A national education authority needs the electronics stack of an educational 1U CubeSat kit for schools and technical colleges. Classes build it, program it, wire their own experiments to it, take it apart and pass it to the next class. It stays on the ground, indoors, at 10 to 40 °C.

It must run a school day and a night on its own energy, measure air pressure, magnetic field and satellite position, log the readings to a removable card and send them by radio. Pupils must be able to switch it off by hand, and an overload on an experiment must not leave it dead. Boards must separate without a soldering iron. Lots are bought by tender over several years, so replacement parts must come from the ordinary electronics trade.

Frame, solar panels, adapter and radio antenna are supplied separately.

| Need | Target or limit |
|---|---|
| Volume | 200 a year |
| Envelope | 100 x 100 x 113.5 mm |
| Mass | 500 g at most |
| Running time | 18 h at 1.8 W average |
| Supplies on the bus | 7.4 V nominal at 2 A, 5 V at 1 A, 3.3 V at 1 A, all together |
| Charging | 15 V adapter, 3.5 x 1.35 mm barrel plug, centre positive; six panels at 13 to 18 V |
| Frame fixing | M3 female threads at top and bottom; PC/104 pattern: 80.01 mm apart at the front, 73.66 mm at the rear, rows 85.73 mm apart, rear pair centred 0.635 mm to the right |
| Bus | 104 contacts, 2.54 mm pitch, PC/104 sockets along the rear, open for a further board |
| Hand pressing on the top board, between its parts | 50 N |
| Sideways push at one upper frame fixing, bottom held | 50 N |

**Design reasoning**

**What a day and a night cost in energy**

18 h at 1.8 W is 32.4 Wh. I count on 85 % of a battery's rating, so I need 38.1 Wh. With all three supplies at their limits, the battery gives 2 A directly and 8.3 W through converters. At 86 % efficiency that is 2 + 8.3 / 0.86 / 7.4 = 3.3 A, rising to 3.6 A at 6.2 V.

7.4 V means two lithium-ion cells in series. The 18650 cell is sold everywhere. Four of its 2.6 Ah type would run 18.2 h when new, a 1 % margin that ageing soon eats up, so I take the 3.4 Ah type of the same size.

| Battery | Result at the limits | Verdict |
|---|---|---|
| Two cells | 25.2 Wh, 11.9 h | too short |
| Four cells in a 2 x 2 block | one more layer, 18.7 mm; the stack grows to about 119 mm | over 113.5 mm |
| Four cells lying side by side | 50.3 Wh, 23.8 h; pack 66.6 x 74.9 mm | chosen |

The pack is heaviest, so it lies on the lowest board.

**Four storeys that come apart one at a time**

From the bottom: battery deck, power board, computer board, payload board. The top is the one pupils reach.

Long threaded rods with spacers would hold the boards, but undoing them frees every level at once. I use male-female M3 standoffs. At every board the studs pass through it into the standoffs or feet below, so the payload board comes off while the rest stays clamped. The 6 mm stud leaves 4.4 mm in the thread below a 1.6 mm board.

The middle bays are 18 mm. The pack stands about 25 mm above its deck, so its bay takes a 15 mm and an 18 mm standoff. That leaves about 8 mm over the pack, and nearly 6 mm where its ties cross, for leads and for parts under the power board. Feet are 10 mm and top standoffs 6 mm, with open threads for the frame.

**Where the bus pays, and where wires do**

| Connection | Why it wins or loses |
|---|---|
| Bus through all four boards | 12.2 mm tails cannot cross the 33 mm battery bay; on top the sockets would take 66.5 x 10 mm from the experiments |
| Wires throughout | the open bus would be missing, and every shared line would need a plug |
| Bus between the middle boards, plugs elsewhere | chosen |

The tails enter the lower sockets by 6.2 mm of their 6.5 mm depth. A 17 mm bay would bottom them. The columns set the gap, and the bus carries no weight.

**A pack without a cell holder**

Three steel links are spot welded across the cell ends. Their tabs fold onto a 0.8 mm protection board lying on the middle cells. Card insulators separate live parts, and a shrink sleeve holds the group. Two foam pads, 64 x 27 mm each, stick it to the deck.

Foam alone could let go in a fall from a desk, and a lithium pack torn loose can catch fire. So two cable ties, 4.8 mm wide, run round pack and deck through four slots, one along a cell and one across all four. They pass in front of the leads and to their left, and their heads lie under the deck. Each tie holds 220 N, about 110 times the pack's weight. A new pack needs two new ties.

**Stopping, and surviving a short circuit**

A jumper at the power board's right edge controls the main switch. Lifted 6 mm off its pins, it still clears the board above by 3.5 mm, then comes out sideways. The frame's deployment switches act on the same circuit.

Guards are graded by current: resettable fuses on the rails (2.6, 1.5 and 1.5 A), the pack's cut-off at about 5.5 A, a 7 A fuse, then a 10 A fuse in the pack. The first two recover by themselves. Below 6.2 V the main switch opens, and it closes again from 7 V, so a flat pack charges without load.

**A top board for experiments**

The payload board is a 2.54 mm grid of plated holes. It carries a small controller module, barometer, compass and navigation receiver. The receiver's antenna lies on top, with nothing above it. Three 2.5 mm holes let a screwdriver reach the terminal block below.

**Pieces, materials and processes**

At 200 sets a year nothing justifies a mould or a press tool.

| Pieces | Material | Process and what it asks |
|---|---|---|
| Four stack boards, protection board | FR4 | etched, drilled, routed; power and computer boards have four copper layers |
| Three cell links | steel DC01, bought nickel plated | laser cut, one bend of 0.5 mm inside radius |
| Rings, insulators, labels | card; those in the pack are fish paper | laser cut, flat |
| Pack pads, receiver foam, antenna tape | foam | laser cut, flat, self-adhesive |
| 24 standoffs and feet | brass | bought |
| Shrink sleeve | PVC | bought, shrunk on |
| Two cable ties | PA66 | bought, pulled snug and cut flush |

Cells, sockets, inductors, sensor modules, antenna and memory card are catalogue parts.

**41 wires, and boards that part without a soldering iron**

Every wire between boards has a plug or screw terminal at one end at least. The battery plug latches, carries 8 A a contact and sits under the power board's right edge. The charge socket and the nine-wire harness sit at the rear of the deck.

**Building it up**

1. Solder the boards and their leads on the bench; weld and sleeve the pack.
2. Lay the deck on its feet, fit the 15 mm standoffs, stick down the pack, pull its two ties snug and add 18 mm standoffs.
3. Add the power board, standoffs and harness.
4. Press the computer board into the bus; add standoffs and the monitor plug.
5. Fit the payload board and top standoffs, then its plugs and clamped wires, the mode jumper and the card.
6. Plug in the pack, then set the enable jumper.

Each level is tightened to 0.3 N m. Service runs backwards, starting with the enable jumper and pack plug.

**Pressing and pushing**

Taken as a beam between the column rows, the payload board sees 50 x 85.7 / 4 = 1,070 N mm. Across a full row of 33 holes, 56 mm of width remains, giving about 45 MPa on average, with higher peaks under the hand and at the holes. That average is low for FR4, which bears at least 345 MPa in bending.

The sideways push acts at a corner, so it also twists the stack: the worst column takes about 20 N, not a quarter of the 50 N. If the boards keep the columns upright, the tall bay sees 20 x 33 / 2 = 330 N mm. Tightening gives about 0.3 / (0.2 x 0.003) = 500 N, which keeps the shoulder shut to 500 x 0.85 = 425 N mm, 0.85 mm being the core radius of the shoulder's ring. But the boards bend more easily than the columns. Without their help the studs at the deck see 20 x 77 = 1,540 N mm, and the shoulder opens. The true moment must be worked out before release; above 425 N mm the stack needs a brace between its levels, as 5.5 mm standoffs would raise that limit only to about 450 N mm. Then comes the test.

**Check against the brief**

| Target | Verdict |
|---|---|
| Envelope | rigid parts met: 89.7 x 95.7 x 100.2 mm against 100 x 100 x 113.5 mm; wire loops reach about 50 mm from the centre at right and rear, so fit in a closed frame is to be tested |
| Mass 500 g | about 456 g estimated, which leaves 44 g; to be weighed with the boards' chips and fuses, which have no weights in the model yet |
| 18 h at 1.8 W | 4 x 3.7 x 3.4 x 0.85 / 1.8 = 23.8 h worked out for new cells, which rests on the assumed 85 %; to be tested, also at 10 °C |
| Three supplies | current within the guards at room temperature: 2, 1 and 1 A against 2.6, 1.5 and 1.5 A; resettable fuses hold less when warm, so their hot rating is to be worked out; voltage and heat at 40 °C to be tested |
| Adapter and panels | matching socket, and a diode for each source; charging to be tested |
| Frame threads, bus contacts | met: M3 at both ends, 80.01 and 73.66 mm apart, rows 85.73 mm, rear pair 0.635 mm to the right; 2 x 52 = 104 contacts at 2.54 mm |
| Room for a further board on the bus | missed as an addition: another 19.6 mm makes 119.8 mm; it fits only in place of the payload board, and the sensors go with that. Question to the buyer: is that enough, or may the stack and its frame be that tall? |
| 50 N on the board | average stress is low; local peaks and sag to be tested |
| 50 N sideways | not shown: bending of the columns to be worked out, then tested |
| Off by hand, recovery from overload | provided; to be tested |
| Measuring, logging, radio | sensors, card and antenna socket are fitted; function to be tested |
| Separates without soldering | met: all 33 wires between boards have a plug or clamp |
| Ordinary spares | met in part: bought parts are catalogue parts, but the circuit boards and the welded pack are made to order, so the board files and the pack's drawing go out with each tender for any maker to quote on; the compass chip HMC5883L is out of production, so a current type must replace it; continued supply of the other sensor modules to be checked |
| 200 a year | met without moulds or press tools |

I accept these weak spots, except the fall, which stays open:

- Cells age: once they have lost about 24 % of their capacity, the pack no longer lasts 18 h. The 3.4 Ah cells that give this reserve make the pack dearer and its charge longer.
- The charging line's 0.4 A at 15 V is 6 W, of which a charger of 86 % efficiency passes on 5.2 W. A full charge of 50.3 Wh takes 10 h or more with the stack off, and 15 h or more while it runs at 1.8 W.
- The payload board gets only 0.3 A at 5 V and 0.1 A at 3.3 V; an experiment that needs more must sit on the bus, in the payload board's place.
- The ties cross over the protection board, so a hard fall presses them onto its parts. A drop test must prove ties and board, and if the parts suffer, they need a rigid cover; until then the stack is not built for a fall from a desk.
- The antenna stands 8.8 mm above the columns, so a careless palm meets it first.

To the buyer: the drop test is still to be done, and the tender files are not yet put together. The drop test, the columns' bending, the fuses' hot rating and the new compass hold up the release; the files do not.

design.py (build123d, millimetres) builds the pieces and their assembly, and ends with product, the parts list, where each made piece names the folder of its shop programs. Its other words: bodies: what moves as one, the first standing still; joins: how the copies of a body hold; joints: a tree, each at 0 in the pose drawn; holds_by: the pair that keeps a setting, or hand, or load; stops: copies that meet at the end of a range; cables: drawn only; order: each copy with the way it comes from, and how far; show: about six seconds of the product at work; comes_out: pulls right out; in_place: wound, tied or threaded where it sits; yearly: how many are made in a year; spec: the ratings, loads, sizes and flows of such a product. Part 1 of 2:

FILE: design.py
"""Electronics stack of a 1U teaching satellite: battery deck, power board, computer board and payload board on four columns."""
import functools
import math

from build123d import *


UP = (Align.CENTER, Align.CENTER, Align.MIN)
DOWN = (Align.CENTER, Align.CENTER, Align.MAX)

# ---- Columns of stock standoffs, each level tightened to 0.3 N m
THREAD_D, THREAD_PITCH, TAP_DRILL, DRILL_ANGLE = 3, 0.5, 2.5, 118  # ISO M3
HEX_AF = 4.75  # for a 3/16 inch spanner
FOOT_L, LOW_L, BAY_L, TOP_L = 10, 15, 18, 6
HEX_CHAMFER = 30  # degrees, from the flats outward
STUD_L, STUD_CHAMFER, RELIEF_D, RELIEF_W = 6, 0.4, 2.3, 1.1  # stud with its thread relief
TAP_DEPTH, TOP_TAP_DEPTH, DRILL_MORE, MOUTH_D = 7, 3.8, 1, 3.3  # tapped holes
HEX_TURNS = (8, 38, 22, 10, 40, 12)  # where the flats come to rest, from the foot up

# ---- Boards; the holes are those of PC/104 (CubeSat Kit)
BOARD_W, BOARD_D, BOARD_T, BOARD_CORNER = 89, 95, 1.6, 2
COLUMN_HOLE = 3.2
FRONT_SPAN, REAR_SPAN, ROW_SPAN, REAR_SHIFT = 80.01, 73.66, 85.73, 0.635
COLUMNS = [(-FRONT_SPAN / 2, -ROW_SPAN / 2), (FRONT_SPAN / 2, -ROW_SPAN / 2), (REAR_SHIFT - REAR_SPAN / 2, ROW_SPAN / 2), (REAR_SHIFT + REAR_SPAN / 2, ROW_SPAN / 2)]
DECK_NOTCH = (3.5, 14)  # rear left corner of the battery deck
DECK_Z = FOOT_L  # undersides
POWER_Z = DECK_Z + BOARD_T + LOW_L + BAY_L
COMPUTER_Z = POWER_Z + BOARD_T + BAY_L
PAYLOAD_Z = COMPUTER_Z + BOARD_T + BAY_L
DECK_TOP, POWER_TOP, COMPUTER_TOP, PAYLOAD_TOP = (z + BOARD_T for z in (DECK_Z, POWER_Z, COMPUTER_Z, PAYLOAD_Z))

# ---- Pin strips and jumpers, 2.54 mm pitch with 0.64 mm square pins
PITCH, PIN, PIN_HOLE = 2.54, 0.64, 1.0
BAR, PIN_OUT, PIN_TAIL, PIN_LEAD_IN, BAR_GRIP = 2.54, 6, 3, 0.18, 0.03
SOLDER_FILLET = (1.6, 1.2)  # round a pin under its board: across and high
JUMPER, JUMPER_NOTCH, JUMPER_LIP = (4.9, 2.4, 6), (1.8, 1.8), (0.3, 1.2)  # the lip: how far it stands out, and its height
JUMPER_CONTACT, JUMPER_BITE = (3.8, 1.2, 4.6), 0.02  # the spring that grips both pins


def row(centre, count, angle=0, pitch=PITCH):
    """Evenly spaced places about a centre, along x or turned by angle."""
    steps = [(k - (count - 1) / 2) * pitch for k in range(count)]
    return [(centre[0] + s * math.cos(math.radians(angle)), centre[1] + s * math.sin(math.radians(angle))) for s in steps]


def bus_pins(centre):
    """The 52 contacts of one bus socket, in the order of their numbers."""
    return [p for at in row(centre, BUS_WAYS) for p in row(at, 2, 90)]


# ---- Bus: two PC/104 sockets 2 x 26 on each middle board
BUS_WAYS, BUS_L, BUS_BODY, BUS_SPACERS = 26, 66.5, 8.5, 2
BUS_H = BUS_BODY + BUS_SPACERS * BAR
BUS_SLOT, BUS_SLOT_DEEP, BUS_VENT, STACK_TAIL = 0.9, 6.5, (0.6, 1.0), 12.2  # the contact springs in the slots are left out
BUS_SEAM = 0.4  # V-groove between two cells of a spacer
BUS_AT = [(REAR_SHIFT, ROW_SPAN / 2 - 2.5 * PITCH), (REAR_SHIFT, ROW_SPAN / 2 - 0.5 * PITCH)]

# ---- Battery deck: it gathers the frame's panels and switches, and carries the charge socket
DECK_FRONT_GROUPS = [((-23.2, -44), 2), ((-15.3, -44), 2), ((-6, -44), 3), ((4.6, -44), 3), ((15.1, -44), 3)]
DECK_SIDE_GROUPS = [((-42, 8), 8), ((-39.3, 5), 6), ((-39.3, -20), 6), ((39.3, -24), 3), ((39.3, 18), 3)]
DECK_LONE_HOLE = (-29.6, -44)
JACK, JACK_MOUTH, JACK_PIN, JACK_AXIS, JACK_DEEP = (8, 9.3, 5.3), 3.9, 1.3, 2.8, 8  # for a 3.5 x 1.35 barrel plug, centre plus
JACK_TAB, JACK_TAB_YS, JACK_PEG, JACK_PEG_HOLE, JACK_PEG_YS = (1, 1.5, 0.2), (-1.15, 3.35), (0.8, 1), 1, (-3.15, 1.85)
JACK_AT, DECK_SOCKET_AT = (-20, (BOARD_D - JACK[1]) / 2), (12, 41)  # at the rear edge

# ---- Battery pack: four 18650 cells, two in series by two in parallel
CELL_D, CELL_L, CELL_EDGE, CELL_BUTTON, CELL_CRIMP = 18.4, 65, 0.4, (6.6, 1.2), (3.5, 0.9, 0.25)  # IEC 18650
CELL_PITCH = 18.7  # takes the thickest cells, of 18.6
CELL_YS = [y for _, y in row((0, 0), 4, 90, CELL_PITCH)]  # four deep
PAD_SIZE, PAD_T, PAD_SPAN = (64, 27), 0.5, 29  # foam tape under the pack's whole flat, out to the cells' ends
LINK_T, LINK_W, LINK_END, LINK_CORNER, LINK_SLIT = 0.3, 8, 4.5, 1.5, (4, 0.8)  # welded cell links
TAB_W, TAB_REACH, TAB_BEND = 5, 9, 0.5  # their tabs onto the protection board
PAPER_T, RING_D, RING_BORE, END_PAPER_H, TOP_PAPER, TOP_PAPER_HOLE = 0.3, 17.5, 8, 17, (60, 28), 6  # fish paper
GUARD, GUARD_T, GUARD_CORNER = (56, 26), 0.8, 1  # protection board under the hump
SENSE_HOLES, LEAD_HOLES, LEAD_HOLE = row((12.5, 2.5), 3), row((22.5, 2.5), 2, pitch=4), 1.3  # thin and thick leads
BEAD_D, BEAD_LEAD, BEAD_HOLE, BEAD_AT = 2.4, 0.5, 0.8, (-12, 0)  # thermistor between the middle cells
SLEEVE_T, SLEEVE_EDGE, HUMP, HUMP_END, HUMP_FULL, HUMP_SHOULDER = 0.2, 0.8, 5.3, 1.9, (4, 6), 12  # the hump is fuller on the right, over the leads
SLEEVE_MOUTH, MOUTH_RISE = [(31.5, 0), (28.5, 4.3), (17, 6.3), (0, 7)], 1  # a quarter of the tube's open end
SLEEVE_SLIT, SLEEVE_SLIT_AT = (22, 13), (19.5, 22)  # way out for the leads
PACK_X = -1.7  # leaves room for the plus lead on the right
PACK_Z = DECK_TOP + PAD_T + SLEEVE_T + CELL_D / 2
PACK_HALF = CELL_L / 2 + LINK_T + PAPER_T + SLEEVE_T
GUARD_RISE = CELL_D / 2 + PAPER_T
GUARD_TOP = PACK_Z + GUARD_RISE + GUARD_T
LINKS = {"series": (4, 0), "minus": (2, -CELL_PITCH / 2), "plus": (2, CELL_PITCH / 2)}  # cells joined, and where the tab stands

# ---- Cable ties round pack and deck, clear of the leads: the long one across all four cells, the short one along one of them
TIE, TIE_HEAD, TIE_HEAD_AT, TIE_PLAY, TIE_SLOT = (4.8, 1.3), (6.5, 8, 5), 20, 0.05, (6.5, 2)
TIE_TOP = PACK_Z + CELL_D / 2 + SLEEVE_T + HUMP + TIE_PLAY - DECK_Z  # over the hump, from the deck's underside
# Half the span, height of the shoulder, half the flat top, bend at the shoulder, and layer where the ties cross
LONG_TIE = (CELL_YS[-1] + CELL_D / 2 + SLEEVE_T + TIE_PLAY, 18.4, 13.5, 9, 0)
SHORT_TIE = (PACK_HALF + TIE_PLAY, 24.1, 21, 2, 1)

# ---- Wire-to-board connectors: ways, pitch, body (width, depth, height), how far the plug stands out, hole for the wire
DECK_CONNECTOR = (9, 1.5, (16.5, 6, 3.7), 1.5, 1.1)  # JST ZH
PACK_CONNECTOR = (5, 2.5, (13.44, 8.46, 3.48), 8.5, 1.7)  # Molex Nano-Fit 105313 with plug 105307
SERIAL_CONNECTOR = (3, 2, (7.9, 7.6, 4.8), 2, 1.6)  # JST PH
MONITOR_CONNECTOR = (2, 2, (5.9, 7.6, 4.8), 2, 1.6)  # JST PH
PROBE_CONNECTOR = (3, 1.25, (7, 4.1, 4.25), 2.5, 1.0)  # JST GH
DEBUG_SOCKET = (9.5, 4.1, 4.25)  # JST GH, 5 ways
SUPPLY_CONNECTOR = (6, 1.25, (10.75, 4.1, 4.25), 2.5, 1.0)  # JST GH
SUPPLY_GROOVE, SUPPLY_GROOVES = (0.5, 0.2, 1.5), 3  # between the ribs on one end: width, depth, height
LINK_CONNECTOR = (2, PITCH, (14.6, 12, 5.7), 0, 1.6)
SOCKET_WALL, SOCKET_KEY, WIRE_DEEP, PLUG_GRIP = 0.5, 0.5, 2, 0.03
PH_LEG, PH_HOLE, PH_LEGS_Y, PH_FLANGE = 0.5, 0.8, 2.45, 0.6  # a PH socket's legs, and the flange by which its plug is pulled
PACK_HOLE, PACK_LEGS_Y, PACK_PEG, PACK_PEG_HOLE, PACK_PEGS_Y = 1.2, 6.15, (1.6, 2), 1.7, -1.03  # the pack socket's legs and its two pegs
BRIDGE, BRIDGE_WINDOW, PLUG_LIFT = (5.2, 1.5, 2.86), (3.6, 2.1), 0.1  # the bridge over its mouth, behind which the plug's latch catches
PLUG_LEAD_IN = 0.3  # leads the pack plug's grip under the board's edge
LATCH, LATCH_ROOT, LATCH_BARB, LATCH_PAD, LATCH_PLAY = (3, 0.6), 1.2, (1.5, 0.5), (2, 0.8), 0.1  # the latch's arm, barb and thumb pad


def legs(connector, at=(0, 0), angle=0, back=PH_LEGS_Y):
    """Where the legs of a socket stand, by back behind its middle, turned by angle."""
    turn = math.radians(angle)
    return row((at[0] - back * math.sin(turn), at[1] + back * math.cos(turn)), connector[0], angle, connector[1])


def pack_pegs(at=(0, 0), angle=0):
    """The pack socket's pegs stand in line with its outer legs."""
    return legs(PACK_CONNECTOR, at, angle, PACK_PEGS_Y)[::PACK_CONNECTOR[0] - 1]


# ---- Power board
COIL, COIL_TAB = (8, 8, 4.5), (3.2, 1.8)
CHARGE_COIL, CHARGE_COIL_TAB = (12.5, 12.5, 6.5), (4.7, 2.3)
CHOKE, CHOKE_PAD, COIL_EDGE, COIL_TAB_T = (8, 8, 5.5), (7, 2), 0.3, 0.2
COILS_AT, CHARGE_COIL_AT, CHOKES_AT = [(-31.5, 5), (-10.7, 5)], (12.3, 13), row((-8.1, -28), 3, pitch=14.3)
SUN_STRIPS_AT = row((20.1, -43), 3, pitch=4 * PITCH)  # probe pins; no strip of this board takes a plug
SIDE_WAYS, SIDE_AT = 12, [(-41, -3), (-38.2, 7)]
SERVICE_WAYS, SERVICE_AT = 8, (41, 0)
ENABLE_AT = (SERVICE_AT[0], SERVICE_AT[1] + 7 * PITCH)  # a strip of its own, two empty places behind the service strip
PACK_SOCKET_AT, HARNESS_SOCKET_AT, MONITOR_HOLES = (30.8, 27.2), (13.5, 16), row((23, 8), 2, 90)  # underside
PACK_LEGS = legs(PACK_CONNECTOR, PACK_SOCKET_AT, 90, PACK_LEGS_Y)

# ---- Computer board
MICRO_USB = (7.4, 5.9, 2.4, 5)  # micro-USB B shell, Molex 105017-0001: width, width of its floor, height, length
USB_OVERHANG = 0.7  # its lower lip hangs in front of the board's edge
USB_AT = (-31.8, (MICRO_USB[3] - BOARD_D) / 2 - USB_OVERHANG)
USB_WALL, USB_PEG, USB_PEG_HOLE, USB_PEGS = 0.25, 0.6, 0.85, row((0, 2.35), 2, pitch=5)
USB_LEG, USB_SLOT, USB_SLOTS = (0.8, 1.2), (1.3, 0.6), row((0, -0.35), 2, pitch=7)  # front legs, wide and deep, and their slots
USB_LIP, USB_CONTACT, USB_CONTACT_PITCH = 0.3, 0.35, 0.8
SUPPLY_SOCKET_AT, LINK_SOCKET_AT, LINK_WIRES_X, LINK_PINS_Y = (-35.7, -26), (26.6, -31.5), 3.2, 4.5
TERMINAL_AT, TERMINAL_POLES, TERMINAL_PITCH = (38.7, -19.5), 3, 3.5
TERMINAL_PINS = row(TERMINAL_AT, TERMINAL_POLES, 90, TERMINAL_PITCH)
TERMINAL_FRONT, TERMINAL_BACK, TERMINAL_H, TERMINAL_SHOULDER, TERMINAL_SLOPE = 4, 3.4, 8.5, 5.8, 1.6
CAGE, CAGE_Z, CAGE_WAY, TERMINAL_SCREW, TERMINAL_HEAD, TERMINAL_PIN, TERMINAL_HOLE = (2.7, 4, 4.2), 1.2, (1.9, 2.2), 2, (2.6, 1.6), 0.9, 1.2
HOLDER_AT, HOLDER, HOLDER_WALL = (26.8, -38.5), (13.9, 16, 1.7), 0.3
CARD_RIDGE = (0.7, 1)  # for a fingernail: its length, and the card's thickness there
CARD, CARD_STEP, CARD_OUT, CARD_Z, CARD_BITE = (11, 15, 0.8), (1.3, 6), 0.8, 0.6, 0.1  # microSD
RADIO_SOCKET_AT, COAX_BASE, COAX_RING = (33.5, 8), (2.6, 2.6, 0.35), (2, 1.25)  # U.FL, for the frame's antenna
PROBE_SOCKET_AT, DEBUG_SOCKET_AT, SERIAL_SOCKET_AT, MONITOR_SOCKET_AT = (-37.5, -3), (-41, 7), (37.7, 19), (26.5, 0)
SERIAL_LEGS, MONITOR_LEGS = legs(SERIAL_CONNECTOR, SERIAL_SOCKET_AT, 90), legs(MONITOR_CONNECTOR, MONITOR_SOCKET_AT, -90)

# ---- Payload board: a prototyping grid of plated holes
PAYLOAD_SHIFT, GRID_HALF, GRID_CLEAR = 0.7, (16, 17), 4.8
DRIVER_HOLE, DRIVER_CLEAR = 2.5, 2.6  # over the terminal screws, for a 2 mm blade


def grid(i, j):
    return (PAYLOAD_SHIFT + i * PITCH, j * PITCH)


GRID = [grid(i, j) for i in range(-GRID_HALF[0], GRID_HALF[0] + 1) for j in range(-GRID_HALF[1], GRID_HALF[1] + 1) if min(math.dist(grid(i, j), c)
    for c in COLUMNS) > GRID_CLEAR and min(math.dist(grid(i, j), t) for t in TERMINAL_PINS) > DRIVER_CLEAR]
MODULE_T, SOLDER_CONE = 1.6, (1.5, 1.3)
NANO_AT, NANO, NANO_WAYS, NANO_ROWS = grid(1, -8), (18, 43.2), 15, 6 * PITCH
MINI_USB, MINI_USB_OUT = (7.5, 6.3, 3.7, 9), 1.3  # mini-USB B shell
ICSP_Y, ICSP_GUARD_Z = 7.5 * PITCH, 6
BAROMETER_AT, BAROMETER, BAROMETER_SHIFT, BAROMETER_CAP = grid(-10.5, -16), (16, 14), 0.8, (6.3, 6, 2.6)
COMPASS_AT, COMPASS, COMPASS_SHIFT = grid(11, -6), (15, 14), 0.8
GLUE_BEAD, MODULE_CHIP = (4, 8), (0.9, 1.6, 0.8)
GPS_PINS_AT, GPS, GPS_SHIFT, GPS_LIFT = grid(8.5, 15), (26.5, 35), -0.5, 5
GPS_AT = (GPS_PINS_AT[0] + GPS_SHIFT, GPS_PINS_AT[1] + PITCH / 2 - GPS[1] / 2)
GPS_FOAM, GPS_FOAM_AT, ANTENNA_TAPE = (12, 6), (28, 9), (18, 18)
ANTENNA_AT, ANTENNA, ANTENNA_CORNER, ANTENNA_BOARD_T, ANTENNA_CAN, PATCH = (23.9, 19.5), (25, 25, 4), 3, 0.6, (23, 23, 3), (19, 0.05)
CAN_WINDOW, CAN_SEAM, CAN_SEAM_X = (2.8, 2, 1.6), 0.2, -8
ANTENNA_Z = PAYLOAD_TOP + GPS_LIFT + MODULE_T + PAD_T
PAIR_STRIPS = [(grid(9.5, -15), 0), (grid(-4, -15.5), 90), (grid(-4, 4.5), 90), (grid(5, -0.5), 90)]  # the first takes the mode jumper
TRIPLE_STRIPS = [(grid(-15, 1), 90), (grid(6, -12), 90)]
RESISTORS_AT, RESISTOR, RESISTOR_LEAD, RESISTOR_SPAN = [grid(-6, -10.5), grid(-4, -11.5)], (1.9, 3.6), 0.45, 3 * PITCH
CAPACITOR_AT, CAPACITOR, CAPACITOR_LIFT, CAPACITOR_LEAD = grid(-9.5, -8), (6.3, 11), 1.5, 0.7  # leads of 0.5, drawn with their solder

# ---- Wires, their flags and the taped joint
THIN, JUMP, RIBBON, THICK = 0.9, 1.3, 1.4, 1.5
TAPE_T, LABEL, LABEL_CORNER = 0.1, (10, 4.6), 1
FLAG, LONG_FLAG = (7, 12.5), (19, 6.5)  # along the wire, and out from it
FLAG_PLANE = Plane((-15.3, -29.5, 72), x_dir=(0.3, 0.6, -0.7), z_dir=(0.15, -0.78, -0.6))
LONG_FLAG_PLANE = Plane((21, -9, 71.6), x_dir=(1, 0, 0.12), z_dir=(0, -1, 0))
WRAP, WRAP_AT = (11, 3.2, 5), (-17.5, -13, 79.5)  # many turns of tape round three wires, drawn as one wall


# ======== Columns
def hexagon(across, length):
    """A length of hexagon bar with both ends chamfered."""
    flat, corner = across / 2, across / math.sqrt(3) + 0.1
    drop = (corner - flat) * math.tan(math.radians(HEX_CHAMFER))
    with BuildPart() as bar:
        with BuildSketch():
            RegularPolygon(flat, 6, major_radius=False)
        extrude(amount=length)
        with BuildSketch(Plane.XZ):
            Polygon((0, 0), (flat - 0.1, 0), (corner, drop), (corner, length - drop), (flat - 0.1, length), (0, length), align=None)
        revolve(axis=Axis.Z, mode=Mode.INTERSECT)
    return bar.part


def standoff(length, tapped):
    """Male-female standoff: its shoulder is z = 0 and its stud points down."""
    mouth = (MOUTH_D - THREAD_D) / 2
    floor = length - tapped - DRILL_MORE
    point = TAP_DRILL / 2 / math.tan(math.radians(DRILL_ANGLE / 2))
    with BuildPart() as piece:
        add(hexagon(HEX_AF, length))
        with BuildSketch(Plane.XZ):  # stud
            Polygon((0, 0), (0, -STUD_L), (THREAD_D / 2 - STUD_CHAMFER, -STUD_L), (THREAD_D / 2, STUD_CHAMFER - STUD_L), (THREAD_D / 2, -RELIEF_W),
                (RELIEF_D / 2, -RELIEF_W), (RELIEF_D / 2, 0), align=None)
        revolve(axis=Axis.Z)
        with BuildSketch(Plane.XZ):  # tapped hole
            Polygon((0, length), (0, floor - point), (TAP_DRILL / 2, floor), (TAP_DRILL / 2, length - tapped), (THREAD_D / 2, length - tapped),
                (THREAD_D / 2, length - mouth), (MOUTH_D / 2, length), align=None)
        revolve(axis=Axis.Z, mode=Mode.SUBTRACT)
    return piece.part


def make_low_standoff():
    return standoff(LOW_L, TAP_DEPTH)


def make_bay_standoff():
    return standoff(BAY_L, TAP_DEPTH)


def make_top_standoff():
    return standoff(TOP_L, TOP_TAP_DEPTH)


def make_foot():
    mouth = (MOUTH_D - THREAD_D) / 2
    with BuildPart() as foot:
        add(hexagon(HEX_AF, FOOT_L))
        with BuildSketch(Plane.XZ):  # tapped through
            Polygon((0, 0), (MOUTH_D / 2, 0), (THREAD_D / 2, mouth), (THREAD_D / 2, FOOT_L - mouth), (MOUTH_D / 2, FOOT_L), (0, FOOT_L), align=None)
        revolve(axis=Axis.Z, mode=Mode.SUBTRACT)
    return foot.part


# ======== Boards
def stack_outline(notch=None):
    """Corners of a stack board, counterclockwise."""
    x, y, c = BOARD_W / 2, BOARD_D / 2, BOARD_CORNER
    rear_left = [(notch[0] - x + c, y), (notch[0] - x, y - c), (notch[0] - x, y - notch[1] + c), (c - x - 1, y - notch[1]),
        (-x, y - notch[1] - 1)] if notch else [(c - x, y), (-x, y - c)]
    return [(-x, c - y), (c - x, -y), (x - c, -y), (x, c - y), (x, y - c), (x - c, y), *rear_left]


def drilled(outline, holes, thickness=BOARD_T):
    """A bare board from its outline and its round holes, given as (diameter, places)."""
    circles = [Wire.make_circle(diameter / 2, Plane((*at, 0))) for diameter, places in holes for at in places]
    with BuildPart() as board:
        extrude(Face(outline.wire(), circles), amount=thickness, dir=(0, 0, 1), clean=False)
    return board.part


def cornered(notch=None):
    with BuildSketch() as outline:
        Polygon(*stack_outline(notch), align=None)
    return outline.sketch


def make_battery_deck():
    pads = [DECK_LONE_HOLE, *(p for at, n in DECK_FRONT_GROUPS for p in row(at, n)), *(p for at, n in DECK_SIDE_GROUPS for p in row(at, n, 90))]
    pegs = [(JACK_AT[0], JACK_AT[1] - y) for y in JACK_PEG_YS]
    across, along = LONG_TIE[0] + TIE[1] / 2, SHORT_TIE[0] + TIE[1] / 2
    with BuildPart() as deck:
        add(drilled(cornered(DECK_NOTCH), [(COLUMN_HOLE, COLUMNS), (PIN_HOLE, pads), (JACK_PEG_HOLE, pegs)]))
        with BuildSketch():  # slots for the pack's ties
            with Locations((PACK_X, -across), (PACK_X, across)):
                SlotOverall(*TIE_SLOT)
            with Locations((PACK_X - along, CELL_YS[1]), (PACK_X + along, CELL_YS[1])):
                SlotOverall(*TIE_SLOT, rotation=90)
        extrude(amount=BOARD_T, mode=Mode.SUBTRACT)
    return deck.part


def make_power_board():
    pins = [*(p for at in BUS_AT for p in bus_pins(at)), *(p for at in SUN_STRIPS_AT for p in row(at, 3)), *(p for at in SIDE_AT for p in row(at, SIDE_WAYS, 90)),
        *row(SERVICE_AT, SERVICE_WAYS, 90), *row(ENABLE_AT, 2, 90), *MONITOR_HOLES]
    return drilled(cornered(), [(COLUMN_HOLE, COLUMNS), (PIN_HOLE, pins), (PACK_HOLE, PACK_LEGS), (PACK_PEG_HOLE, pack_pegs(PACK_SOCKET_AT, 90))])


LINK_PINS = row((LINK_SOCKET_AT[0] + LINK_WIRES_X, LINK_SOCKET_AT[1] + LINK_PINS_Y), LINK_CONNECTOR[0])


def make_computer_board():
    pins = [*(p for at in BUS_AT for p in bus_pins(at)), *LINK_PINS]
    pegs = [(USB_AT[0] + x, USB_AT[1] + y) for x, y in USB_PEGS]
    with BuildPart() as board:
        add(drilled(cornered(), [(COLUMN_HOLE, COLUMNS), (PIN_HOLE, pins), (PH_HOLE, SERIAL_LEGS + MONITOR_LEGS), (TERMINAL_HOLE, TERMINAL_PINS), (USB_PEG_HOLE, pegs)]))
        with BuildSketch():
            with Locations(*[(USB_AT[0] + x, USB_AT[1] + y) for x, y in USB_SLOTS]):
                SlotOverall(*USB_SLOT, rotation=90)
        extrude(amount=BOARD_T, mode=Mode.SUBTRACT)
    return board.part


def make_payload_board():
    with BuildSketch() as outline:
        with Locations((PAYLOAD_SHIFT, 0)):
            RectangleRounded(BOARD_W, BOARD_D, BOARD_CORNER)
    return drilled(outline.sketch, [(COLUMN_HOLE, COLUMNS), (PIN_HOLE, GRID), (DRIVER_HOLE, TERMINAL_PINS)])


def make_protection_board():
    with BuildSketch() as outline:
        RectangleRounded(*GUARD, GUARD_CORNER)
    return drilled(outline.sketch, [(BEAD_HOLE, row(BEAD_AT, 2)), (PIN_HOLE, SENSE_HOLES), (LEAD_HOLE, LEAD_HOLES)], GUARD_T)


# ======== Battery pack
def make_cell():
    back, width, deep = CELL_CRIMP
    can = CELL_L - CELL_BUTTON[1]
    with BuildPart() as cell:
        Cylinder(CELL_D / 2, can, align=UP)
        chamfer(cell.edges().filter_by(GeomType.CIRCLE), CELL_EDGE)
        with Locations((0, 0, can - back)):  # the bead under the cap
            Torus(CELL_D / 2 + width - deep, width, mode=Mode.SUBTRACT)
        with Locations((0, 0, can)):
            Cylinder(CELL_BUTTON[0] / 2, CELL_BUTTON[1], align=UP)
    return cell.part


TAB_RISE = GUARD_RISE + GUARD_T  # from the cells' axes to the underside of a tab


def link_face(cells, tab_x, tab_length):
    with BuildSketch() as face:
        RectangleRounded((cells - 1) * CELL_PITCH + 2 * LINK_END, LINK_W, LINK_CORNER)
        with Locations((tab_x, 0)):
            Rectangle(TAB_W, tab_length, align=(Align.CENTER, Align.MIN))
        with GridLocations(CELL_PITCH, 1, cells, 1):  # each slit parts the two weld spots
            SlotOverall(*LINK_SLIT, mode=Mode.SUBTRACT)
    return face.sketch


def link(cells, tab_x):
    """A strip across the cells' ends, with a tab that is bent over onto the protection board."""
    bend_y, outer = TAB_RISE - TAB_BEND, TAB_BEND + LINK_T
    with BuildPart() as strip:
        extrude(link_face(cells, tab_x, bend_y), amount=LINK_T)
        with BuildSketch(Plane.YZ.offset(tab_x)):
            with Locations((bend_y, outer)):
                Circle(outer)
                Circle(TAB_BEND, mode=Mode.SUBTRACT)
                Rectangle(outer, outer, align=(Align.MIN, Align.MAX), mode=Mode.INTERSECT)
            with Locations((TAB_RISE, outer)):
                Rectangle(LINK_T, TAB_REACH - outer, align=(Align.MIN, Align.MIN))
        extrude(amount=TAB_W / 2, both=True)
    return strip.part


def make_series_link():
    return link(*LINKS["series"])


def make_minus_link():
    return link(*LINKS["minus"])


def make_plus_link():
    return link(*LINKS["plus"])


def make_terminal_ring():
    with BuildPart() as ring:
        with BuildSketch():
            Circle(RING_D / 2)
            Circle(RING_BORE / 2, mode=Mode.SUBTRACT)
        extrude(amount=PAPER_T)
    return ring.part


def make_end_insulator():
    with BuildPart() as paper:
        with BuildSketch():
            SlotCenterToCenter(2 * CELL_YS[-1], END_PAPER_H)
        extrude(amount=PAPER_T)
    return paper.part


def make_top_insulator():
    with BuildPart() as paper:
        with BuildSketch():
            RectangleRounded(*TOP_PAPER, GUARD_CORNER)
            with Locations(BEAD_AT):
                Circle(TOP_PAPER_HOLE / 2, mode=Mode.SUBTRACT)
        extrude(amount=PAPER_T)
    return paper.part


def foam(size, thickness):
    with BuildPart() as pad:
        with BuildSketch():
            RectangleRounded(*size, GUARD_CORNER)
        extrude(amount=thickness)
    return pad.part


def make_pack_pad():
    return foam(PAD_SIZE, PAD_T)


BEAD_RISE = math.sqrt((CELL_D + BEAD_D) ** 2 - CELL_PITCH ** 2) / 2  # where the bead touches both cells


def make_thermistor():
    with BuildPart() as thermistor:
        with BuildSketch():
            SlotOverall(PITCH + BEAD_D, BEAD_D)
            Rectangle(2 * PITCH, BEAD_D, align=(Align.CENTER, Align.MIN), mode=Mode.INTERSECT)
        revolve(axis=Axis.X)
        with Locations(*row((0, 0), 2)):
            Cylinder(BEAD_LEAD / 2, TAB_RISE + LINK_T - BEAD_RISE, align=UP)
    return thermistor.part


def pack_body(inset):
    """The pack's outside, or the room inside its sleeve: round over the outer cells, with a hump over the protection board."""
    r, half, y = CELL_D / 2 + SLEEVE_T - inset, PACK_HALF - inset, CELL_YS[-1]
    with BuildPart() as body:
        for step in range(-12, 13):
            along = math.sin(math.radians(7 * step)) / math.sin(math.radians(84))
            hump = HUMP_END + (HUMP - HUMP_END) * (1 - abs(along) ** HUMP_FULL[step > 0]) ** 0.7
            top = [(y, r), ((y + HUMP_SHOULDER) / 2, r + 0.47 * hump), (HUMP_SHOULDER, r + 0.95 * hump), (HUMP_SHOULDER / 2, r + hump)]
            with BuildSketch(Plane.YZ.offset(along * half)):
                with BuildLine():
                    Line((-y, -r), (y, -r))
                    ThreePointArc((y, -r), (y + r, 0), (y, r))
                    Spline(*top, *[(-u, v) for u, v in reversed(top)], tangents=[(-1, 0), (-1, 0)])
                    ThreePointArc((-y, r), (-y - r, 0), (-y, -r))
                make_face()
        loft()
        ends = body.faces().sort_by(Axis.X)
        fillet(ends[0].edges() + ends[-1].edges(), SLEEVE_EDGE - inset)
    return body.part


def make_shrink_sleeve():
    upper = SLEEVE_MOUTH + [(-x, z) for x, z in SLEEVE_MOUTH[-2::-1]]
    with BuildPart() as sleeve:
        add(pack_body(0))
        add(pack_body(SLEEVE_T), mode=Mode.SUBTRACT)
        with BuildSketch(Plane.XZ):  # the tube's two ends, drawn in over the outer cells
            with BuildLine():
                Spline(*[(x, z + MOUTH_RISE) for x, z in upper + [(x, -z) for x, z in upper[-2:0:-1]]], periodic=True)
            make_face()
        extrude(amount=BOARD_D / 2, both=True, mode=Mode.SUBTRACT)
        with BuildSketch():
            with Locations(SLEEVE_SLIT_AT):
                RectangleRounded(*SLEEVE_SLIT, 2)
        extrude(amount=CELL_D, mode=Mode.SUBTRACT)
    return sleeve.part


def tie_section(tie, grow=0):
    """What a tie encloses, or its outside when grown by its thickness."""
    span, shoulder, crown, bend, layer = tie
    low, top = -layer * TIE[1], TIE_TOP + layer * TIE[1]
    side = [(span + grow, low - grow), (span + grow, shoulder + 0.75 * grow), (crown + 0.15 * grow, top + grow)]
    with BuildSketch() as section:
        Polygon(*side, *[(-x, z) for x, z in reversed(side)], align=None)
        fillet(section.vertices().group_by(Axis.Y)[1], bend + grow)
    return section.sketch


def cable_tie(tie):
    """A closed tie along x, with z = 0 on the deck's underside and its head below."""
    with BuildPart() as band:
        extrude(Plane.XZ * (tie_section(tie, TIE[1]) - tie_section(tie)), amount=TIE[0] / 2, both=True)
        with Locations((TIE_HEAD_AT, 0, -tie[4] * TIE[1])):
            Box(*TIE_HEAD, align=DOWN)
    return band.part


def make_long_tie():
    return cable_tie(LONG_TIE)


def make_short_tie():
    return cable_tie(SHORT_TIE)


# ======== Pin strips, jumpers and bus
def square_pins(places, low, high):
    with BuildPart() as pins:
        with BuildSketch(Plane.XY.offset(low)):
            with Locations(*places):
                Rectangle(PIN, PIN)
        extrude(amount=high - low)
        ends = pins.edges().group_by(Axis.Z)
        chamfer(ends[0] + ends[-1], PIN_LEAD_IN)
    return pins.part


def strip_bar(count, height=BAR, grip=0):
    with BuildPart() as bar:
        with BuildSketch():
            Rectangle(count * PITCH, PITCH)
            with GridLocations(PITCH, PITCH, count + 1, 2):  # where the strip snaps
                Rectangle(PITCH / 4, PITCH / 4, rotation=45, mode=Mode.SUBTRACT)
            with GridLocations(PITCH, 1, count, 1):
                Rectangle(PIN - grip, PIN - grip, mode=Mode.SUBTRACT)
        extrude(amount=height)
    return bar.part


def strip_pins(count):
    return square_pins(row((0, 0), count), -PIN_TAIL, BAR + PIN_OUT)


def make_pair_strip_bar():
    return strip_bar(2, grip=BAR_GRIP)


def make_pair_strip_pins():
    return strip_pins(2)


def make_triple_strip_bar():
    return strip_bar(3, grip=BAR_GRIP)


def make_triple_strip_pins():
    return strip_pins(3)


def make_side_strip_bar():
    return strip_bar(SIDE_WAYS, grip=BAR_GRIP)


def make_side_strip_pins():
    return strip_pins(SIDE_WAYS)


def make_service_strip_bar():
    return strip_bar(SERVICE_WAYS, grip=BAR_GRIP)


def make_service_strip_pins():
    return strip_pins(SERVICE_WAYS)


def make_solder_fillet():
    across, high = SOLDER_FILLET
    with BuildPart() as solder:
        Cone(across / 2, 0.75 * PIN, high, align=UP)
        Box(PIN, PIN, high, align=UP, mode=Mode.SUBTRACT)
    return solder.part


def make_jumper_housing():
    half, (out, high) = JUMPER[1] / 2, JUMPER_LIP
    side = [(half, JUMPER[2] - high), (half + out, JUMPER[2] - high / 3), (half, JUMPER[2])]
    with BuildPart() as housing:
        Box(*JUMPER, align=UP)
        chamfer(housing.edges().filter_by(Axis.Z), 0.2)
        with BuildSketch(Plane.YZ):  # the head that a fingernail lifts
            Polygon(*side, *[(-y, z) for y, z in reversed(side)], align=None)
        extrude(amount=JUMPER[0] / 2, both=True)
        with Locations((0, 0, JUMPER[2])):
            Box(JUMPER_CONTACT[0], JUMPER_CONTACT[1], JUMPER_CONTACT[2] + 0.4, align=DOWN, mode=Mode.SUBTRACT)
            Box(JUMPER_NOTCH[0], 2 * JUMPER[1], JUMPER_NOTCH[1], align=DOWN, mode=Mode.SUBTRACT)  # for a probe
        with Locations(*row((0, 0), 2)):
            Box(BUS_SLOT, BUS_SLOT, JUMPER[2], align=UP, mode=Mode.SUBTRACT)
    return housing.part


def make_jumper_contact():
    with BuildPart() as contact:
        with BuildSketch(Plane.XY.offset(JUMPER[2] - 0.4)):
            Rectangle(*JUMPER_CONTACT[:2])
            with Locations(*row((0, 0), 2)):
                Rectangle(PIN, PIN - 2 * JUMPER_BITE, mode=Mode.SUBTRACT)
        extrude(amount=-JUMPER_CONTACT[2])
    return contact.part


def bus_cavity():
    with BuildPart() as cavity:
        Box(BUS_SLOT, BUS_SLOT, BUS_SLOT_DEEP, align=DOWN)
        with BuildSketch():
            Rectangle(1.6 * BUS_SLOT, 1.6 * BUS_SLOT)
        extrude(amount=-0.3 * BUS_SLOT, taper=45)  # leads the pin in
    return cavity.part


@functools.cache
def bus_body():
    with BuildPart() as body:
        Box(BUS_WAYS * PITCH - 0.6, 2 * PITCH - 0.1, BUS_SPACERS * BAR, align=UP)
        with BuildSketch(Plane.XZ):  # gaps between the spacers' cells
            with Locations(*[(x, (k + 1) * BAR - BUS_VENT[1] / 2) for k in range(BUS_SPACERS) for x, _ in row((0, 0), BUS_WAYS - 1)]):
                Rectangle(*BUS_VENT)
        extrude(amount=PITCH, both=True, mode=Mode.SUBTRACT)
        with BuildSketch():
            with GridLocations(PITCH, 2 * PITCH - 0.1, BUS_WAYS - 1, 2):
                Rectangle(BUS_SEAM, BUS_SEAM, rotation=45)
        extrude(amount=BUS_SPACERS * BAR, mode=Mode.SUBTRACT)
        with Locations((0, 0, BUS_H)):
            Box(BUS_L, 2 * PITCH - 0.1, BUS_BODY, align=DOWN)
        with Locations(*[(x, y, BUS_H) for x, y in bus_pins((0, 0))]):
            add(bus_cavity(), mode=Mode.SUBTRACT, clean=False)
    return body.part


def make_bus_socket_body():
    return bus_body()


def make_bus_socket_tails():
    return square_pins(bus_pins((0, 0)), -PIN_TAIL, 0)


def make_stacking_socket_body():
    return bus_body()


def make_stacking_socket_tails():
    return square_pins(bus_pins((0, 0)), -STACK_TAIL, 0)


# ======== Wire-to-board connectors, each with its mouth toward -y
def plug_section(size, grip=0):
    """What a socket's mouth takes: one corner is cut off as its key."""
    with BuildSketch() as section:
        with Locations((0, size[2] / 2)):
            Rectangle(size[0] - 2 * SOCKET_WALL + grip, size[2] - 2 * SOCKET_WALL + grip)
        chamfer(section.vertices().group_by(Axis.Y)[-1].sort_by(Axis.X)[0], SOCKET_KEY)
    return section.sketch


def socket(size):
    with BuildPart() as housing:
        Box(*size, align=UP)
        extrude(Plane.XZ.offset(size[1] / 2) * plug_section(size), amount=2 * SOCKET_WALL - size[1], mode=Mode.SUBTRACT)
    return housing.part


def plug(ways, pitch, size, out, hole, shift=0):
    face = Plane.XZ.offset(size[1] / 2 + out)
    with BuildPart() as housing:
        extrude(face * plug_section(size, PLUG_GRIP), amount=2 * SOCKET_WALL - size[1] - out)
        chamfer(housing.faces().sort_by(Axis.Y)[-1].edges(), 0.2)
        with BuildSketch(face):
            with Locations(*row((shift, size[2] / 2), ways, pitch=pitch)):
                Circle(hole / 2)
        extrude(amount=-WIRE_DEEP, mode=Mode.SUBTRACT)
    return housing.part


def ph_socket(connector):
    with BuildPart() as housing:
        add(socket(connector[2]))
        with Locations(*legs(connector)):
            Cylinder(PH_LEG / 2, PIN_TAIL, align=DOWN)
    return housing.part


def ph_plug(connector):
    _, _, size, out, _ = connector
    with BuildPart() as housing:
        add(plug(*connector))
        with BuildSketch(Plane.XZ.offset(size[1] / 2 + out)):
            Rectangle(size[0], size[2], align=(Align.CENTER, Align.MIN))
            Rectangle(size[0], SOCKET_WALL, align=(Align.CENTER, Align.MIN), mode=Mode.SUBTRACT)
            add(plug_section(size), mode=Mode.SUBTRACT)
        extrude(amount=-PH_FLANGE)
    return housing.part


def make_pack_socket():
    _, depth, high = size = PACK_CONNECTOR[2]
    tails = legs(PACK_CONNECTOR, back=PACK_LEGS_Y)
    with BuildPart() as housing:
        add(socket(size))
        with Locations((0, (BRIDGE[1] - depth) / 2, high)):
            Box(*BRIDGE, align=UP)
            Box(BRIDGE_WINDOW[0], BRIDGE[1], BRIDGE_WINDOW[1], align=UP, mode=Mode.SUBTRACT)
        with Locations(*[(x, y + PIN / 2, high / 2) for x, y in tails]):  # each leg leaves the back wall and bends down
            Box(PIN, PACK_LEGS_Y + (PIN - depth) / 2, PIN, align=(Align.CENTER, Align.MAX, Align.CENTER))
        add(square_pins(tails, -PIN_TAIL, high / 2))
        with Locations(*pack_pegs()):
            Cylinder(PACK_PEG[0] / 2, PACK_PEG[1], align=DOWN)
    return housing.part


def make_pack_plug():
    _, _, (wide, depth, high), out, _ = PACK_CONNECTOR
    back, catch = -depth / 2 - out, BRIDGE[1] - depth / 2 + LATCH_PLAY
    top = high + BRIDGE_WINDOW[1] - LATCH_PLAY
    low, tip = top - LATCH[1], catch + LATCH_BARB[0]
    with BuildPart() as housing:
        add(plug(*PACK_CONNECTOR))
        with BuildSketch(Plane.XZ.offset(-back)):  # grip
            with Locations((0, PLUG_LIFT)):
                Rectangle(wide, high - PLUG_LIFT, align=(Align.CENTER, Align.MIN))
            add(plug_section((wide, depth, high)), mode=Mode.SUBTRACT)
        extrude(amount=LATCH_PLAY - out)
        chamfer(housing.edges().filter_by(Axis.X).group_by(Axis.Z)[0].sort_by(Axis.Y)[-1], PLUG_LEAD_IN)
        with BuildSketch(Plane.YZ):  # latch: pressed toward the grip, it lets go
            Polygon((back, high), (back + LATCH_ROOT, high), (back + LATCH_ROOT, low), (tip, low), (tip, top - LATCH[1] / 2), (catch, top + LATCH_BARB[1]),
                (catch, top), (back, top), align=None)
            with Locations((-depth / 2 - LATCH_PAD[0], top)):
                Rectangle(*LATCH_PAD, align=(Align.CENTER, Align.MIN))
        extrude(amount=LATCH[0] / 2, both=True)
    return housing.part


def make_serial_socket():
    return ph_socket(SERIAL_CONNECTOR)


def make_serial_plug():
    return ph_plug(SERIAL_CONNECTOR)


def make_monitor_socket():
    return ph_socket(MONITOR_CONNECTOR)


def make_monitor_plug():
    return ph_plug(MONITOR_CONNECTOR)


def make_deck_socket():
    return socket(DECK_CONNECTOR[2])


def make_deck_plug():
    return plug(*DECK_CONNECTOR)


def make_probe_socket():
    return socket(PROBE_CONNECTOR[2])


def make_probe_plug():
    return plug(*PROBE_CONNECTOR)


def make_debug_socket():
    return socket(DEBUG_SOCKET)


JACK_FACE = Plane.XZ.offset(JACK[1] / 2).shift_origin((0, -JACK[1] / 2, JACK_AXIS))


def make_charge_socket_body():
    with BuildPart() as body:
        Box(*JACK, align=UP)
        with BuildSketch(JACK_FACE):
            Circle(JACK_MOUTH / 2)
        extrude(amount=-JACK_DEEP, mode=Mode.SUBTRACT)
        chamfer(body.edges().filter_by(GeomType.CIRCLE).sort_by(Axis.Y)[0], 0.3)
        with Locations(*[(0, y) for y in JACK_PEG_YS]):
            Cylinder(JACK_PEG[0] / 2, JACK_PEG[1], align=DOWN)
    return body.part


def make_charge_socket_contacts():
    with BuildPart() as contacts:
        with BuildSketch(JACK_FACE.offset(-JACK_DEEP)):  # centre pin
            Circle(JACK_PIN / 2)
        extrude(amount=JACK_DEEP - 1)
        fillet(contacts.edges().group_by(Axis.Y)[0], 0.3 * JACK_PIN)
        with Locations(*[(side * (JACK[0] + JACK_TAB[0]) / 2, y) for side in (-1, 1) for y in JACK_TAB_YS]):
            Box(*JACK_TAB, align=UP)
    return contacts.part


def make_supply_socket():
    _, pitch, size, _, _ = SUPPLY_CONNECTOR
    wide, deep, high = SUPPLY_GROOVE
    with BuildPart() as housing:
        add(socket(size))
        with Locations(*[(x, y, size[2]) for x, y in row(((size[0] - deep) / 2, 0), SUPPLY_GROOVES, 90, pitch)]):
            Box(deep, wide, high, align=DOWN, mode=Mode.SUBTRACT)
    return housing.part


def make_supply_plug():
    return plug(*SUPPLY_CONNECTOR)


def make_link_socket():
    with BuildPart() as housing:
        add(socket(LINK_CONNECTOR[2]))
        add(square_pins(row((LINK_WIRES_X, LINK_PINS_Y), LINK_CONNECTOR[0]), -PIN_TAIL, 0.3))
    return housing.part


def make_link_plug():
    return plug(*LINK_CONNECTOR, LINK_WIRES_X)


def make_terminal_housing():
    with BuildPart() as housing:
        with BuildSketch(Plane.YZ):
            Polygon((-TERMINAL_FRONT, 0), (TERMINAL_BACK, 0), (TERMINAL_BACK, TERMINAL_SHOULDER), (TERMINAL_BACK - 0.4, TERMINAL_H),
                (TERMINAL_SLOPE - TERMINAL_FRONT, TERMINAL_H), (0.7 - TERMINAL_FRONT, TERMINAL_SHOULDER), (-TERMINAL_FRONT, TERMINAL_SHOULDER), align=None)
        extrude(amount=TERMINAL_POLES * TERMINAL_PITCH / 2, both=True)
        with Locations((TERMINAL_POLES * TERMINAL_PITCH / 2, -1.8, 0)):  # groove for the next block's dovetail
            Box(0.6, 0.8, TERMINAL_SHOULDER - 1, align=UP, mode=Mode.SUBTRACT)
        with GridLocations(TERMINAL_PITCH, 1, TERMINAL_POLES, 1):
            with Locations((0, CAGE[1] / 2, CAGE_Z)):
                Box(CAGE[0], TERMINAL_FRONT + CAGE[1], CAGE[2], align=(Align.CENTER, Align.MAX, Align.MIN), mode=Mode.SUBTRACT)
            with Locations((0, 0, CAGE_Z)):
                Cylinder(TERMINAL_HEAD[0] / 2 + 0.1, TERMINAL_H, align=UP, mode=Mode.SUBTRACT)
            Cylinder(TERMINAL_PIN / 2, CAGE_Z, align=UP, mode=Mode.SUBTRACT)
    return housing.part


WAY_Z = CAGE_Z + 0.7 + CAGE_WAY[1] / 2  # height at which a wire enters the clamp


def make_terminal_clamps():
    with BuildPart() as clamps:
        with GridLocations(TERMINAL_PITCH, 1, TERMINAL_POLES, 1):
            with Locations((0, 0, CAGE_Z)):
                Box(*CAGE, align=UP)
                Cylinder(TERMINAL_PIN / 2, CAGE_Z + PIN_TAIL, align=DOWN)
            with Locations((0, 0, WAY_Z)):
                Box(CAGE_WAY[0], CAGE[1], CAGE_WAY[1], mode=Mode.SUBTRACT)
                Cylinder(TERMINAL_SCREW / 2, CAGE[2], align=UP, mode=Mode.SUBTRACT)
    return clamps.part


def make_terminal_screws():
    seat = CAGE_Z + CAGE[2] + 0.3
    with BuildPart() as screws:
        with GridLocations(TERMINAL_PITCH, 1, TERMINAL_POLES, 1):
            with Locations((0, 0, seat)):
                Cylinder(TERMINAL_SCREW / 2, seat - WAY_Z - JUMP / 2, align=DOWN)
                Cylinder(TERMINAL_HEAD[0] / 2, TERMINAL_HEAD[1], align=UP)
            with Locations((0, 0, seat + TERMINAL_HEAD[1])):
                Box(TERMINAL_HEAD[0], 0.5, 0.7, align=DOWN, mode=Mode.SUBTRACT)
    return screws.part


def usb_section(size, inset=0):
    wide, floor, high, _ = size
    side = [(floor / 2 - inset / 2, inset), (wide / 2 - inset, 0.45 * high), (wide / 2 - inset, high - inset)]
    with BuildSketch() as section:
        Polygon(*side, *[(-x, z) for x, z in reversed(side)], align=None)
        fillet(section.vertices(), 0.5 - inset)
    return section.sketch


def usb_shell(size):
    with BuildPart() as shell:
        extrude(Plane.XZ * (usb_section(size) - usb_section(size, USB_WALL)), amount=size[3] / 2, both=True)
        with BuildSketch(Plane.XZ.offset(size[3] / 2)):  # flared lips round the mouth
            add(usb_section(size, -USB_LIP))
            add(usb_section(size, USB_WALL), mode=Mode.SUBTRACT)
        extrude(amount=-USB_WALL)
    return shell.part


def usb_insert(size):
    with BuildPart() as insert:
        extrude(Plane.XZ.offset(-size[3] / 2) * usb_section(size, USB_WALL), amount=0.3 * size[3])
        with Locations((0, 0.2, 0.6 * size[2])):  # the tongue that carries five contacts
            Box(5, size[3] - 1.2, 0.28 * size[2])
        with Locations(*[(x, -0.2 * size[3], 0.46 * size[2]) for x, _ in row((0, 0), 5, pitch=USB_CONTACT_PITCH)]):
            Box(USB_CONTACT, 0.6 * size[3], 2 * USB_CONTACT, mode=Mode.SUBTRACT)
    return insert.part


def make_usb_shell():
    with BuildPart() as shell:
        add(usb_shell(MICRO_USB))
        with Locations(*[(x, y, USB_WALL / 2) for x, y in USB_PEGS]):
            Cylinder(USB_PEG / 2, BOARD_T, align=DOWN)
        with Locations(*[(math.copysign(MICRO_USB[0] - USB_WALL, x) / 2, y, -USB_LEG[1]) for x, y in USB_SLOTS]):  # front legs, down from the side walls
            Box(USB_WALL, USB_LEG[0], USB_LEG[1] + 0.6 * MICRO_USB[2], align=UP)
    return shell.part


def make_usb_insert():
    return usb_insert(MICRO_USB)


def make_radio_socket():
    with BuildPart() as coax:
        Cylinder(COAX_RING[0] / 2, COAX_RING[1], align=UP)
        Cylinder(COAX_RING[0] / 2 - 0.2, COAX_RING[1], align=UP, mode=Mode.SUBTRACT)
        Cylinder(0.25, COAX_RING[1] - 0.1, align=UP)
        Box(*COAX_BASE, align=UP)
    return coax.part


def make_card_holder():
    with BuildPart() as holder:
        Box(*HOLDER, align=UP)
        with Locations((0, -HOLDER[1] / 2, CARD_Z - 0.1)):  # microSD bay
            Box(CARD[0] + 0.2, CARD[1] - CARD_OUT, HOLDER[2] - HOLDER_WALL - CARD_Z + 0.1, align=(Align.CENTER, Align.MIN, Align.MIN), mode=Mode.SUBTRACT)
    return holder.part


def make_card_contacts():
    with BuildPart() as contacts:
        with Locations((0, 3.5, CARD_Z - 0.1)):
            with GridLocations(1.1, 1, 8, 1):
                Box(0.5, 3, 0.1 + CARD_BITE, align=UP)
    return contacts.part


def make_memory_card():
    w, l, t = CARD
    with BuildPart() as card:
        with BuildSketch() as outline:
            Polygon((-w / 2, 0), (w / 2, 0), (w / 2, l - CARD_STEP[1] - CARD_STEP[0]), (w / 2 - CARD_STEP[0], l - CARD_STEP[1]), (w / 2 - CARD_STEP[0], l),
                (-w / 2, l), align=None)
            fillet(outline.vertices(), 0.5)
        extrude(amount=t)
        Box(w - 1, *CARD_RIDGE, align=(Align.CENTER, Align.MIN, Align.MIN))
    return card.part


# ======== Inductors
def coil_core(size):
    with BuildPart() as core:
        with Locations((0, 0, COIL_TAB_T)):
            Box(size[0], size[1], size[2] - COIL_TAB_T, align=UP)
        fillet(core.edges().filter_by(Axis.Z), COIL_EDGE)
    return core.part

def coil_tabs(size, tab):
    """The winding's two ends, folded down the core's sides and under it."""
    with BuildPart() as tabs:
        with GridLocations(1, size[1] + COIL_TAB_T, 1, 2):
            Box(tab[0], COIL_TAB_T, tab[1], align=UP)
        with GridLocations(1, size[1] - tab[1], 1, 2):
            Box(tab[0], tab[1], COIL_TAB_T, align=UP)
    return tabs.part


def make_inductor_core():
    return coil_core(COIL)


def make_inductor_tabs():
    return coil_tabs(COIL, COIL_TAB)


def make_charge_inductor_core():
    return coil_core(CHARGE_COIL)


def make_charge_inductor_tabs():
    return coil_tabs(CHARGE_COIL, CHARGE_COIL_TAB)


def make_choke():
    return coil_core(CHOKE)


def make_choke_pads():
    with BuildPart() as pads:
        with GridLocations(1, CHOKE[1] - CHOKE_PAD[1], 1, 2):
            Box(*CHOKE_PAD, COIL_TAB_T, align=UP)
    return pads.part


# ======== Payload modules, each with z = 0 on the payload board
MODULE_TOP = BAR + MODULE_T
NANO_PINS = [p for at in row((0, 0), 2, pitch=NANO_ROWS) for p in row(at, NANO_WAYS, 90)]
ICSP_PINS = [p for at in row((0, ICSP_Y), 2, 90) for p in row(at, 3)]
NANO_USB = Pos(0, (MINI_USB[3] - NANO[1]) / 2 - MINI_USB_OUT, MODULE_TOP)


def module_board(size, centre, pins, lift=BAR, screw_holes=()):
    with BuildPart() as board:
        with BuildSketch(Plane.XY.offset(lift)):
            with Locations(centre):
                RectangleRounded(*size, 0.8)
            with Locations(*pins):
                Rectangle(PIN, PIN, mode=Mode.SUBTRACT)
            for at in screw_holes:
                with Locations(at):
                    Circle(1.25, mode=Mode.SUBTRACT)
        extrude(amount=MODULE_T)
    return board.part


def module_pins(pins, lift=BAR):
    """Long ends down through the payload board, short ends soldered on the module."""
    with BuildPart() as metal:
        add(square_pins(pins, lift - BAR - PIN_OUT, lift + MODULE_T + 0.5))
        with Locations(*[(x, y, lift + MODULE_T) for x, y in pins]):
            Cone(SOLDER_CONE[0] / 2, PIN / 3, SOLDER_CONE[1], align=UP)
    return metal.part


def make_nano_board():
    return module_board(NANO, (0, 0), NANO_PINS)


def make_nano_metal():
    with BuildPart() as metal:
        add(module_pins(NANO_PINS))
        add(NANO_USB * usb_shell(MINI_USB))
        add(square_pins(ICSP_PINS, MODULE_TOP, MODULE_TOP + BAR + PIN_OUT))
        with Locations((0, 6.5, MODULE_TOP)):  # reset button
            Box(6, 3.5, 1.8, align=UP)
    return metal.part


def make_nano_chips():
    with BuildPart() as chips:
        with Locations(*[Location(at, 90) for at in row((0, 0), 2, pitch=NANO_ROWS)]):
            add(strip_bar(NANO_WAYS))
        add(NANO_USB * usb_insert(MINI_USB))
        with Locations((0, -4, MODULE_TOP)):  # controller
            Box(7, 7, 1.2, rotation=(0, 0, 45), align=UP)
        with Locations((0, -10, BAR), (0, 10, BAR)):  # serial bridge and regulator
            Box(6.5, 8, 1.7, align=DOWN)
        with Locations(*[(x, -18, BAR) for x in (-5, 2.5, 4.3)]):  # capacitors
            Box(*MODULE_CHIP, align=DOWN)
    return chips.part


def make_nano_pin_guard():
    with BuildPart() as guard:
        with BuildSketch(Plane.XY.offset(MODULE_TOP + ICSP_GUARD_Z)):
            with Locations((0, ICSP_Y)):
                RectangleRounded(7, 2 * PITCH, 0.5)
            with Locations(*ICSP_PINS):
                Rectangle(PIN - BAR_GRIP, PIN - BAR_GRIP, mode=Mode.SUBTRACT)
        extrude(amount=1.5)
    return guard.part


BAROMETER_MIDDLE = (BAROMETER_SHIFT, (BAROMETER[1] - PITCH) / 2)
COMPASS_MIDDLE = (COMPASS_SHIFT, (COMPASS[1] - PITCH) / 2)


def make_barometer_board():
    return module_board(BAROMETER, BAROMETER_MIDDLE, row((0, 0), 4), screw_holes=[(-4.7, 10)])


def make_barometer_pins():
    return module_pins(row((0, 0), 4))


def make_barometer_bar():
    with BuildPart() as bar:
        add(strip_bar(4))
        with Locations(*[(x, y, MODULE_TOP) for x, y in row((0, 3), 3)]):  # pull-ups and capacitor
            Box(*MODULE_CHIP, align=UP)
    return bar.part


def make_barometer_cap():
    with BuildPart() as cap:
        with Locations((1.6, 8, MODULE_TOP)):
            Box(*BAROMETER_CAP, align=UP)
        fillet(cap.edges().group_by(Axis.Z)[-1], 0.5)
        with Locations((1.6, 8, MODULE_TOP + BAROMETER_CAP[2])):  # pressure port
            Cylinder(0.5, 1, align=DOWN, mode=Mode.SUBTRACT)
    return cap.part


def make_glue_bead():
    """Staking resin that props the barometer's free edge."""
    edge = BAROMETER_SHIFT + BAROMETER[0] / 2
    with BuildPart() as bead:
        with BuildSketch(Plane.XZ.offset(-BAROMETER_MIDDLE[1])):
            with Locations((edge - 1.2, MODULE_TOP / 2 - 0.5)):
                Ellipse(GLUE_BEAD[0] / 2, MODULE_TOP / 2 + 0.5)
            Rectangle(4 * edge, MODULE_TOP, align=(Align.CENTER, Align.MIN), mode=Mode.INTERSECT)
            with Locations((edge, BAR)):
                Rectangle(edge, MODULE_TOP, align=(Align.MAX, Align.MIN), mode=Mode.SUBTRACT)
        extrude(amount=GLUE_BEAD[1] / 2, both=True)
    return bead.part


def make_compass_board():
    return module_board(COMPASS, COMPASS_MIDDLE, row((0, 0), 5), screw_holes=[(-4.2, 10), (5.8, 10)])


def make_compass_pins():
    return module_pins(row((0, 0), 5))


def make_compass_chips():
    with BuildPart() as chips:
        add(strip_bar(5))
        with Locations((*COMPASS_MIDDLE, MODULE_TOP)):  # magnetometer
            Box(3, 3, 0.9, align=UP)
    return chips.part


GPS_MIDDLE = (GPS_AT[0] - GPS_PINS_AT[0], GPS_AT[1] - GPS_PINS_AT[1])
GPS_TOP = GPS_LIFT + MODULE_T
GPS_COAX_AT = (10.5, -3)  # U.FL socket


def make_receiver_board():
    return module_board(GPS, GPS_MIDDLE, row((0, 0), 4), GPS_LIFT)


def make_receiver_metal():
    with BuildPart() as metal:
        add(module_pins(row((0, 0), 4), GPS_LIFT))
        with Locations((GPS_MIDDLE[0], GPS_MIDDLE[1] + 2, GPS_LIFT)):  # shielded receiver
            Box(12.2, 16, 2.4, align=DOWN)
        with Locations((GPS_MIDDLE[0] - 9, GPS_MIDDLE[1] - 11, GPS_LIFT)):  # backup cell
            Cylinder(3.4, 2.1, align=DOWN)
        with Locations((*GPS_COAX_AT, GPS_TOP)):
            Cylinder(1.2, 2.4, align=UP)
    return metal.part


def make_receiver_chips():
    with BuildPart() as chips:
        add(strip_bar(4, GPS_LIFT))
        with Locations((GPS_MIDDLE[0] - GPS[0] / 2 + 1.7, GPS_MIDDLE[1] - GPS[1] / 2 + 1.6, GPS_TOP)):  # tuning coil
            Box(3, 2, 1.8, align=UP)
            with Locations((0, 0, 1.8)):
                Box(1.2, 2, 0.5, align=DOWN, mode=Mode.SUBTRACT)
    return chips.part


def make_receiver_foam():
    return foam(GPS_FOAM, GPS_LIFT)


def make_antenna_tape():
    return foam(ANTENNA_TAPE, PAD_T)
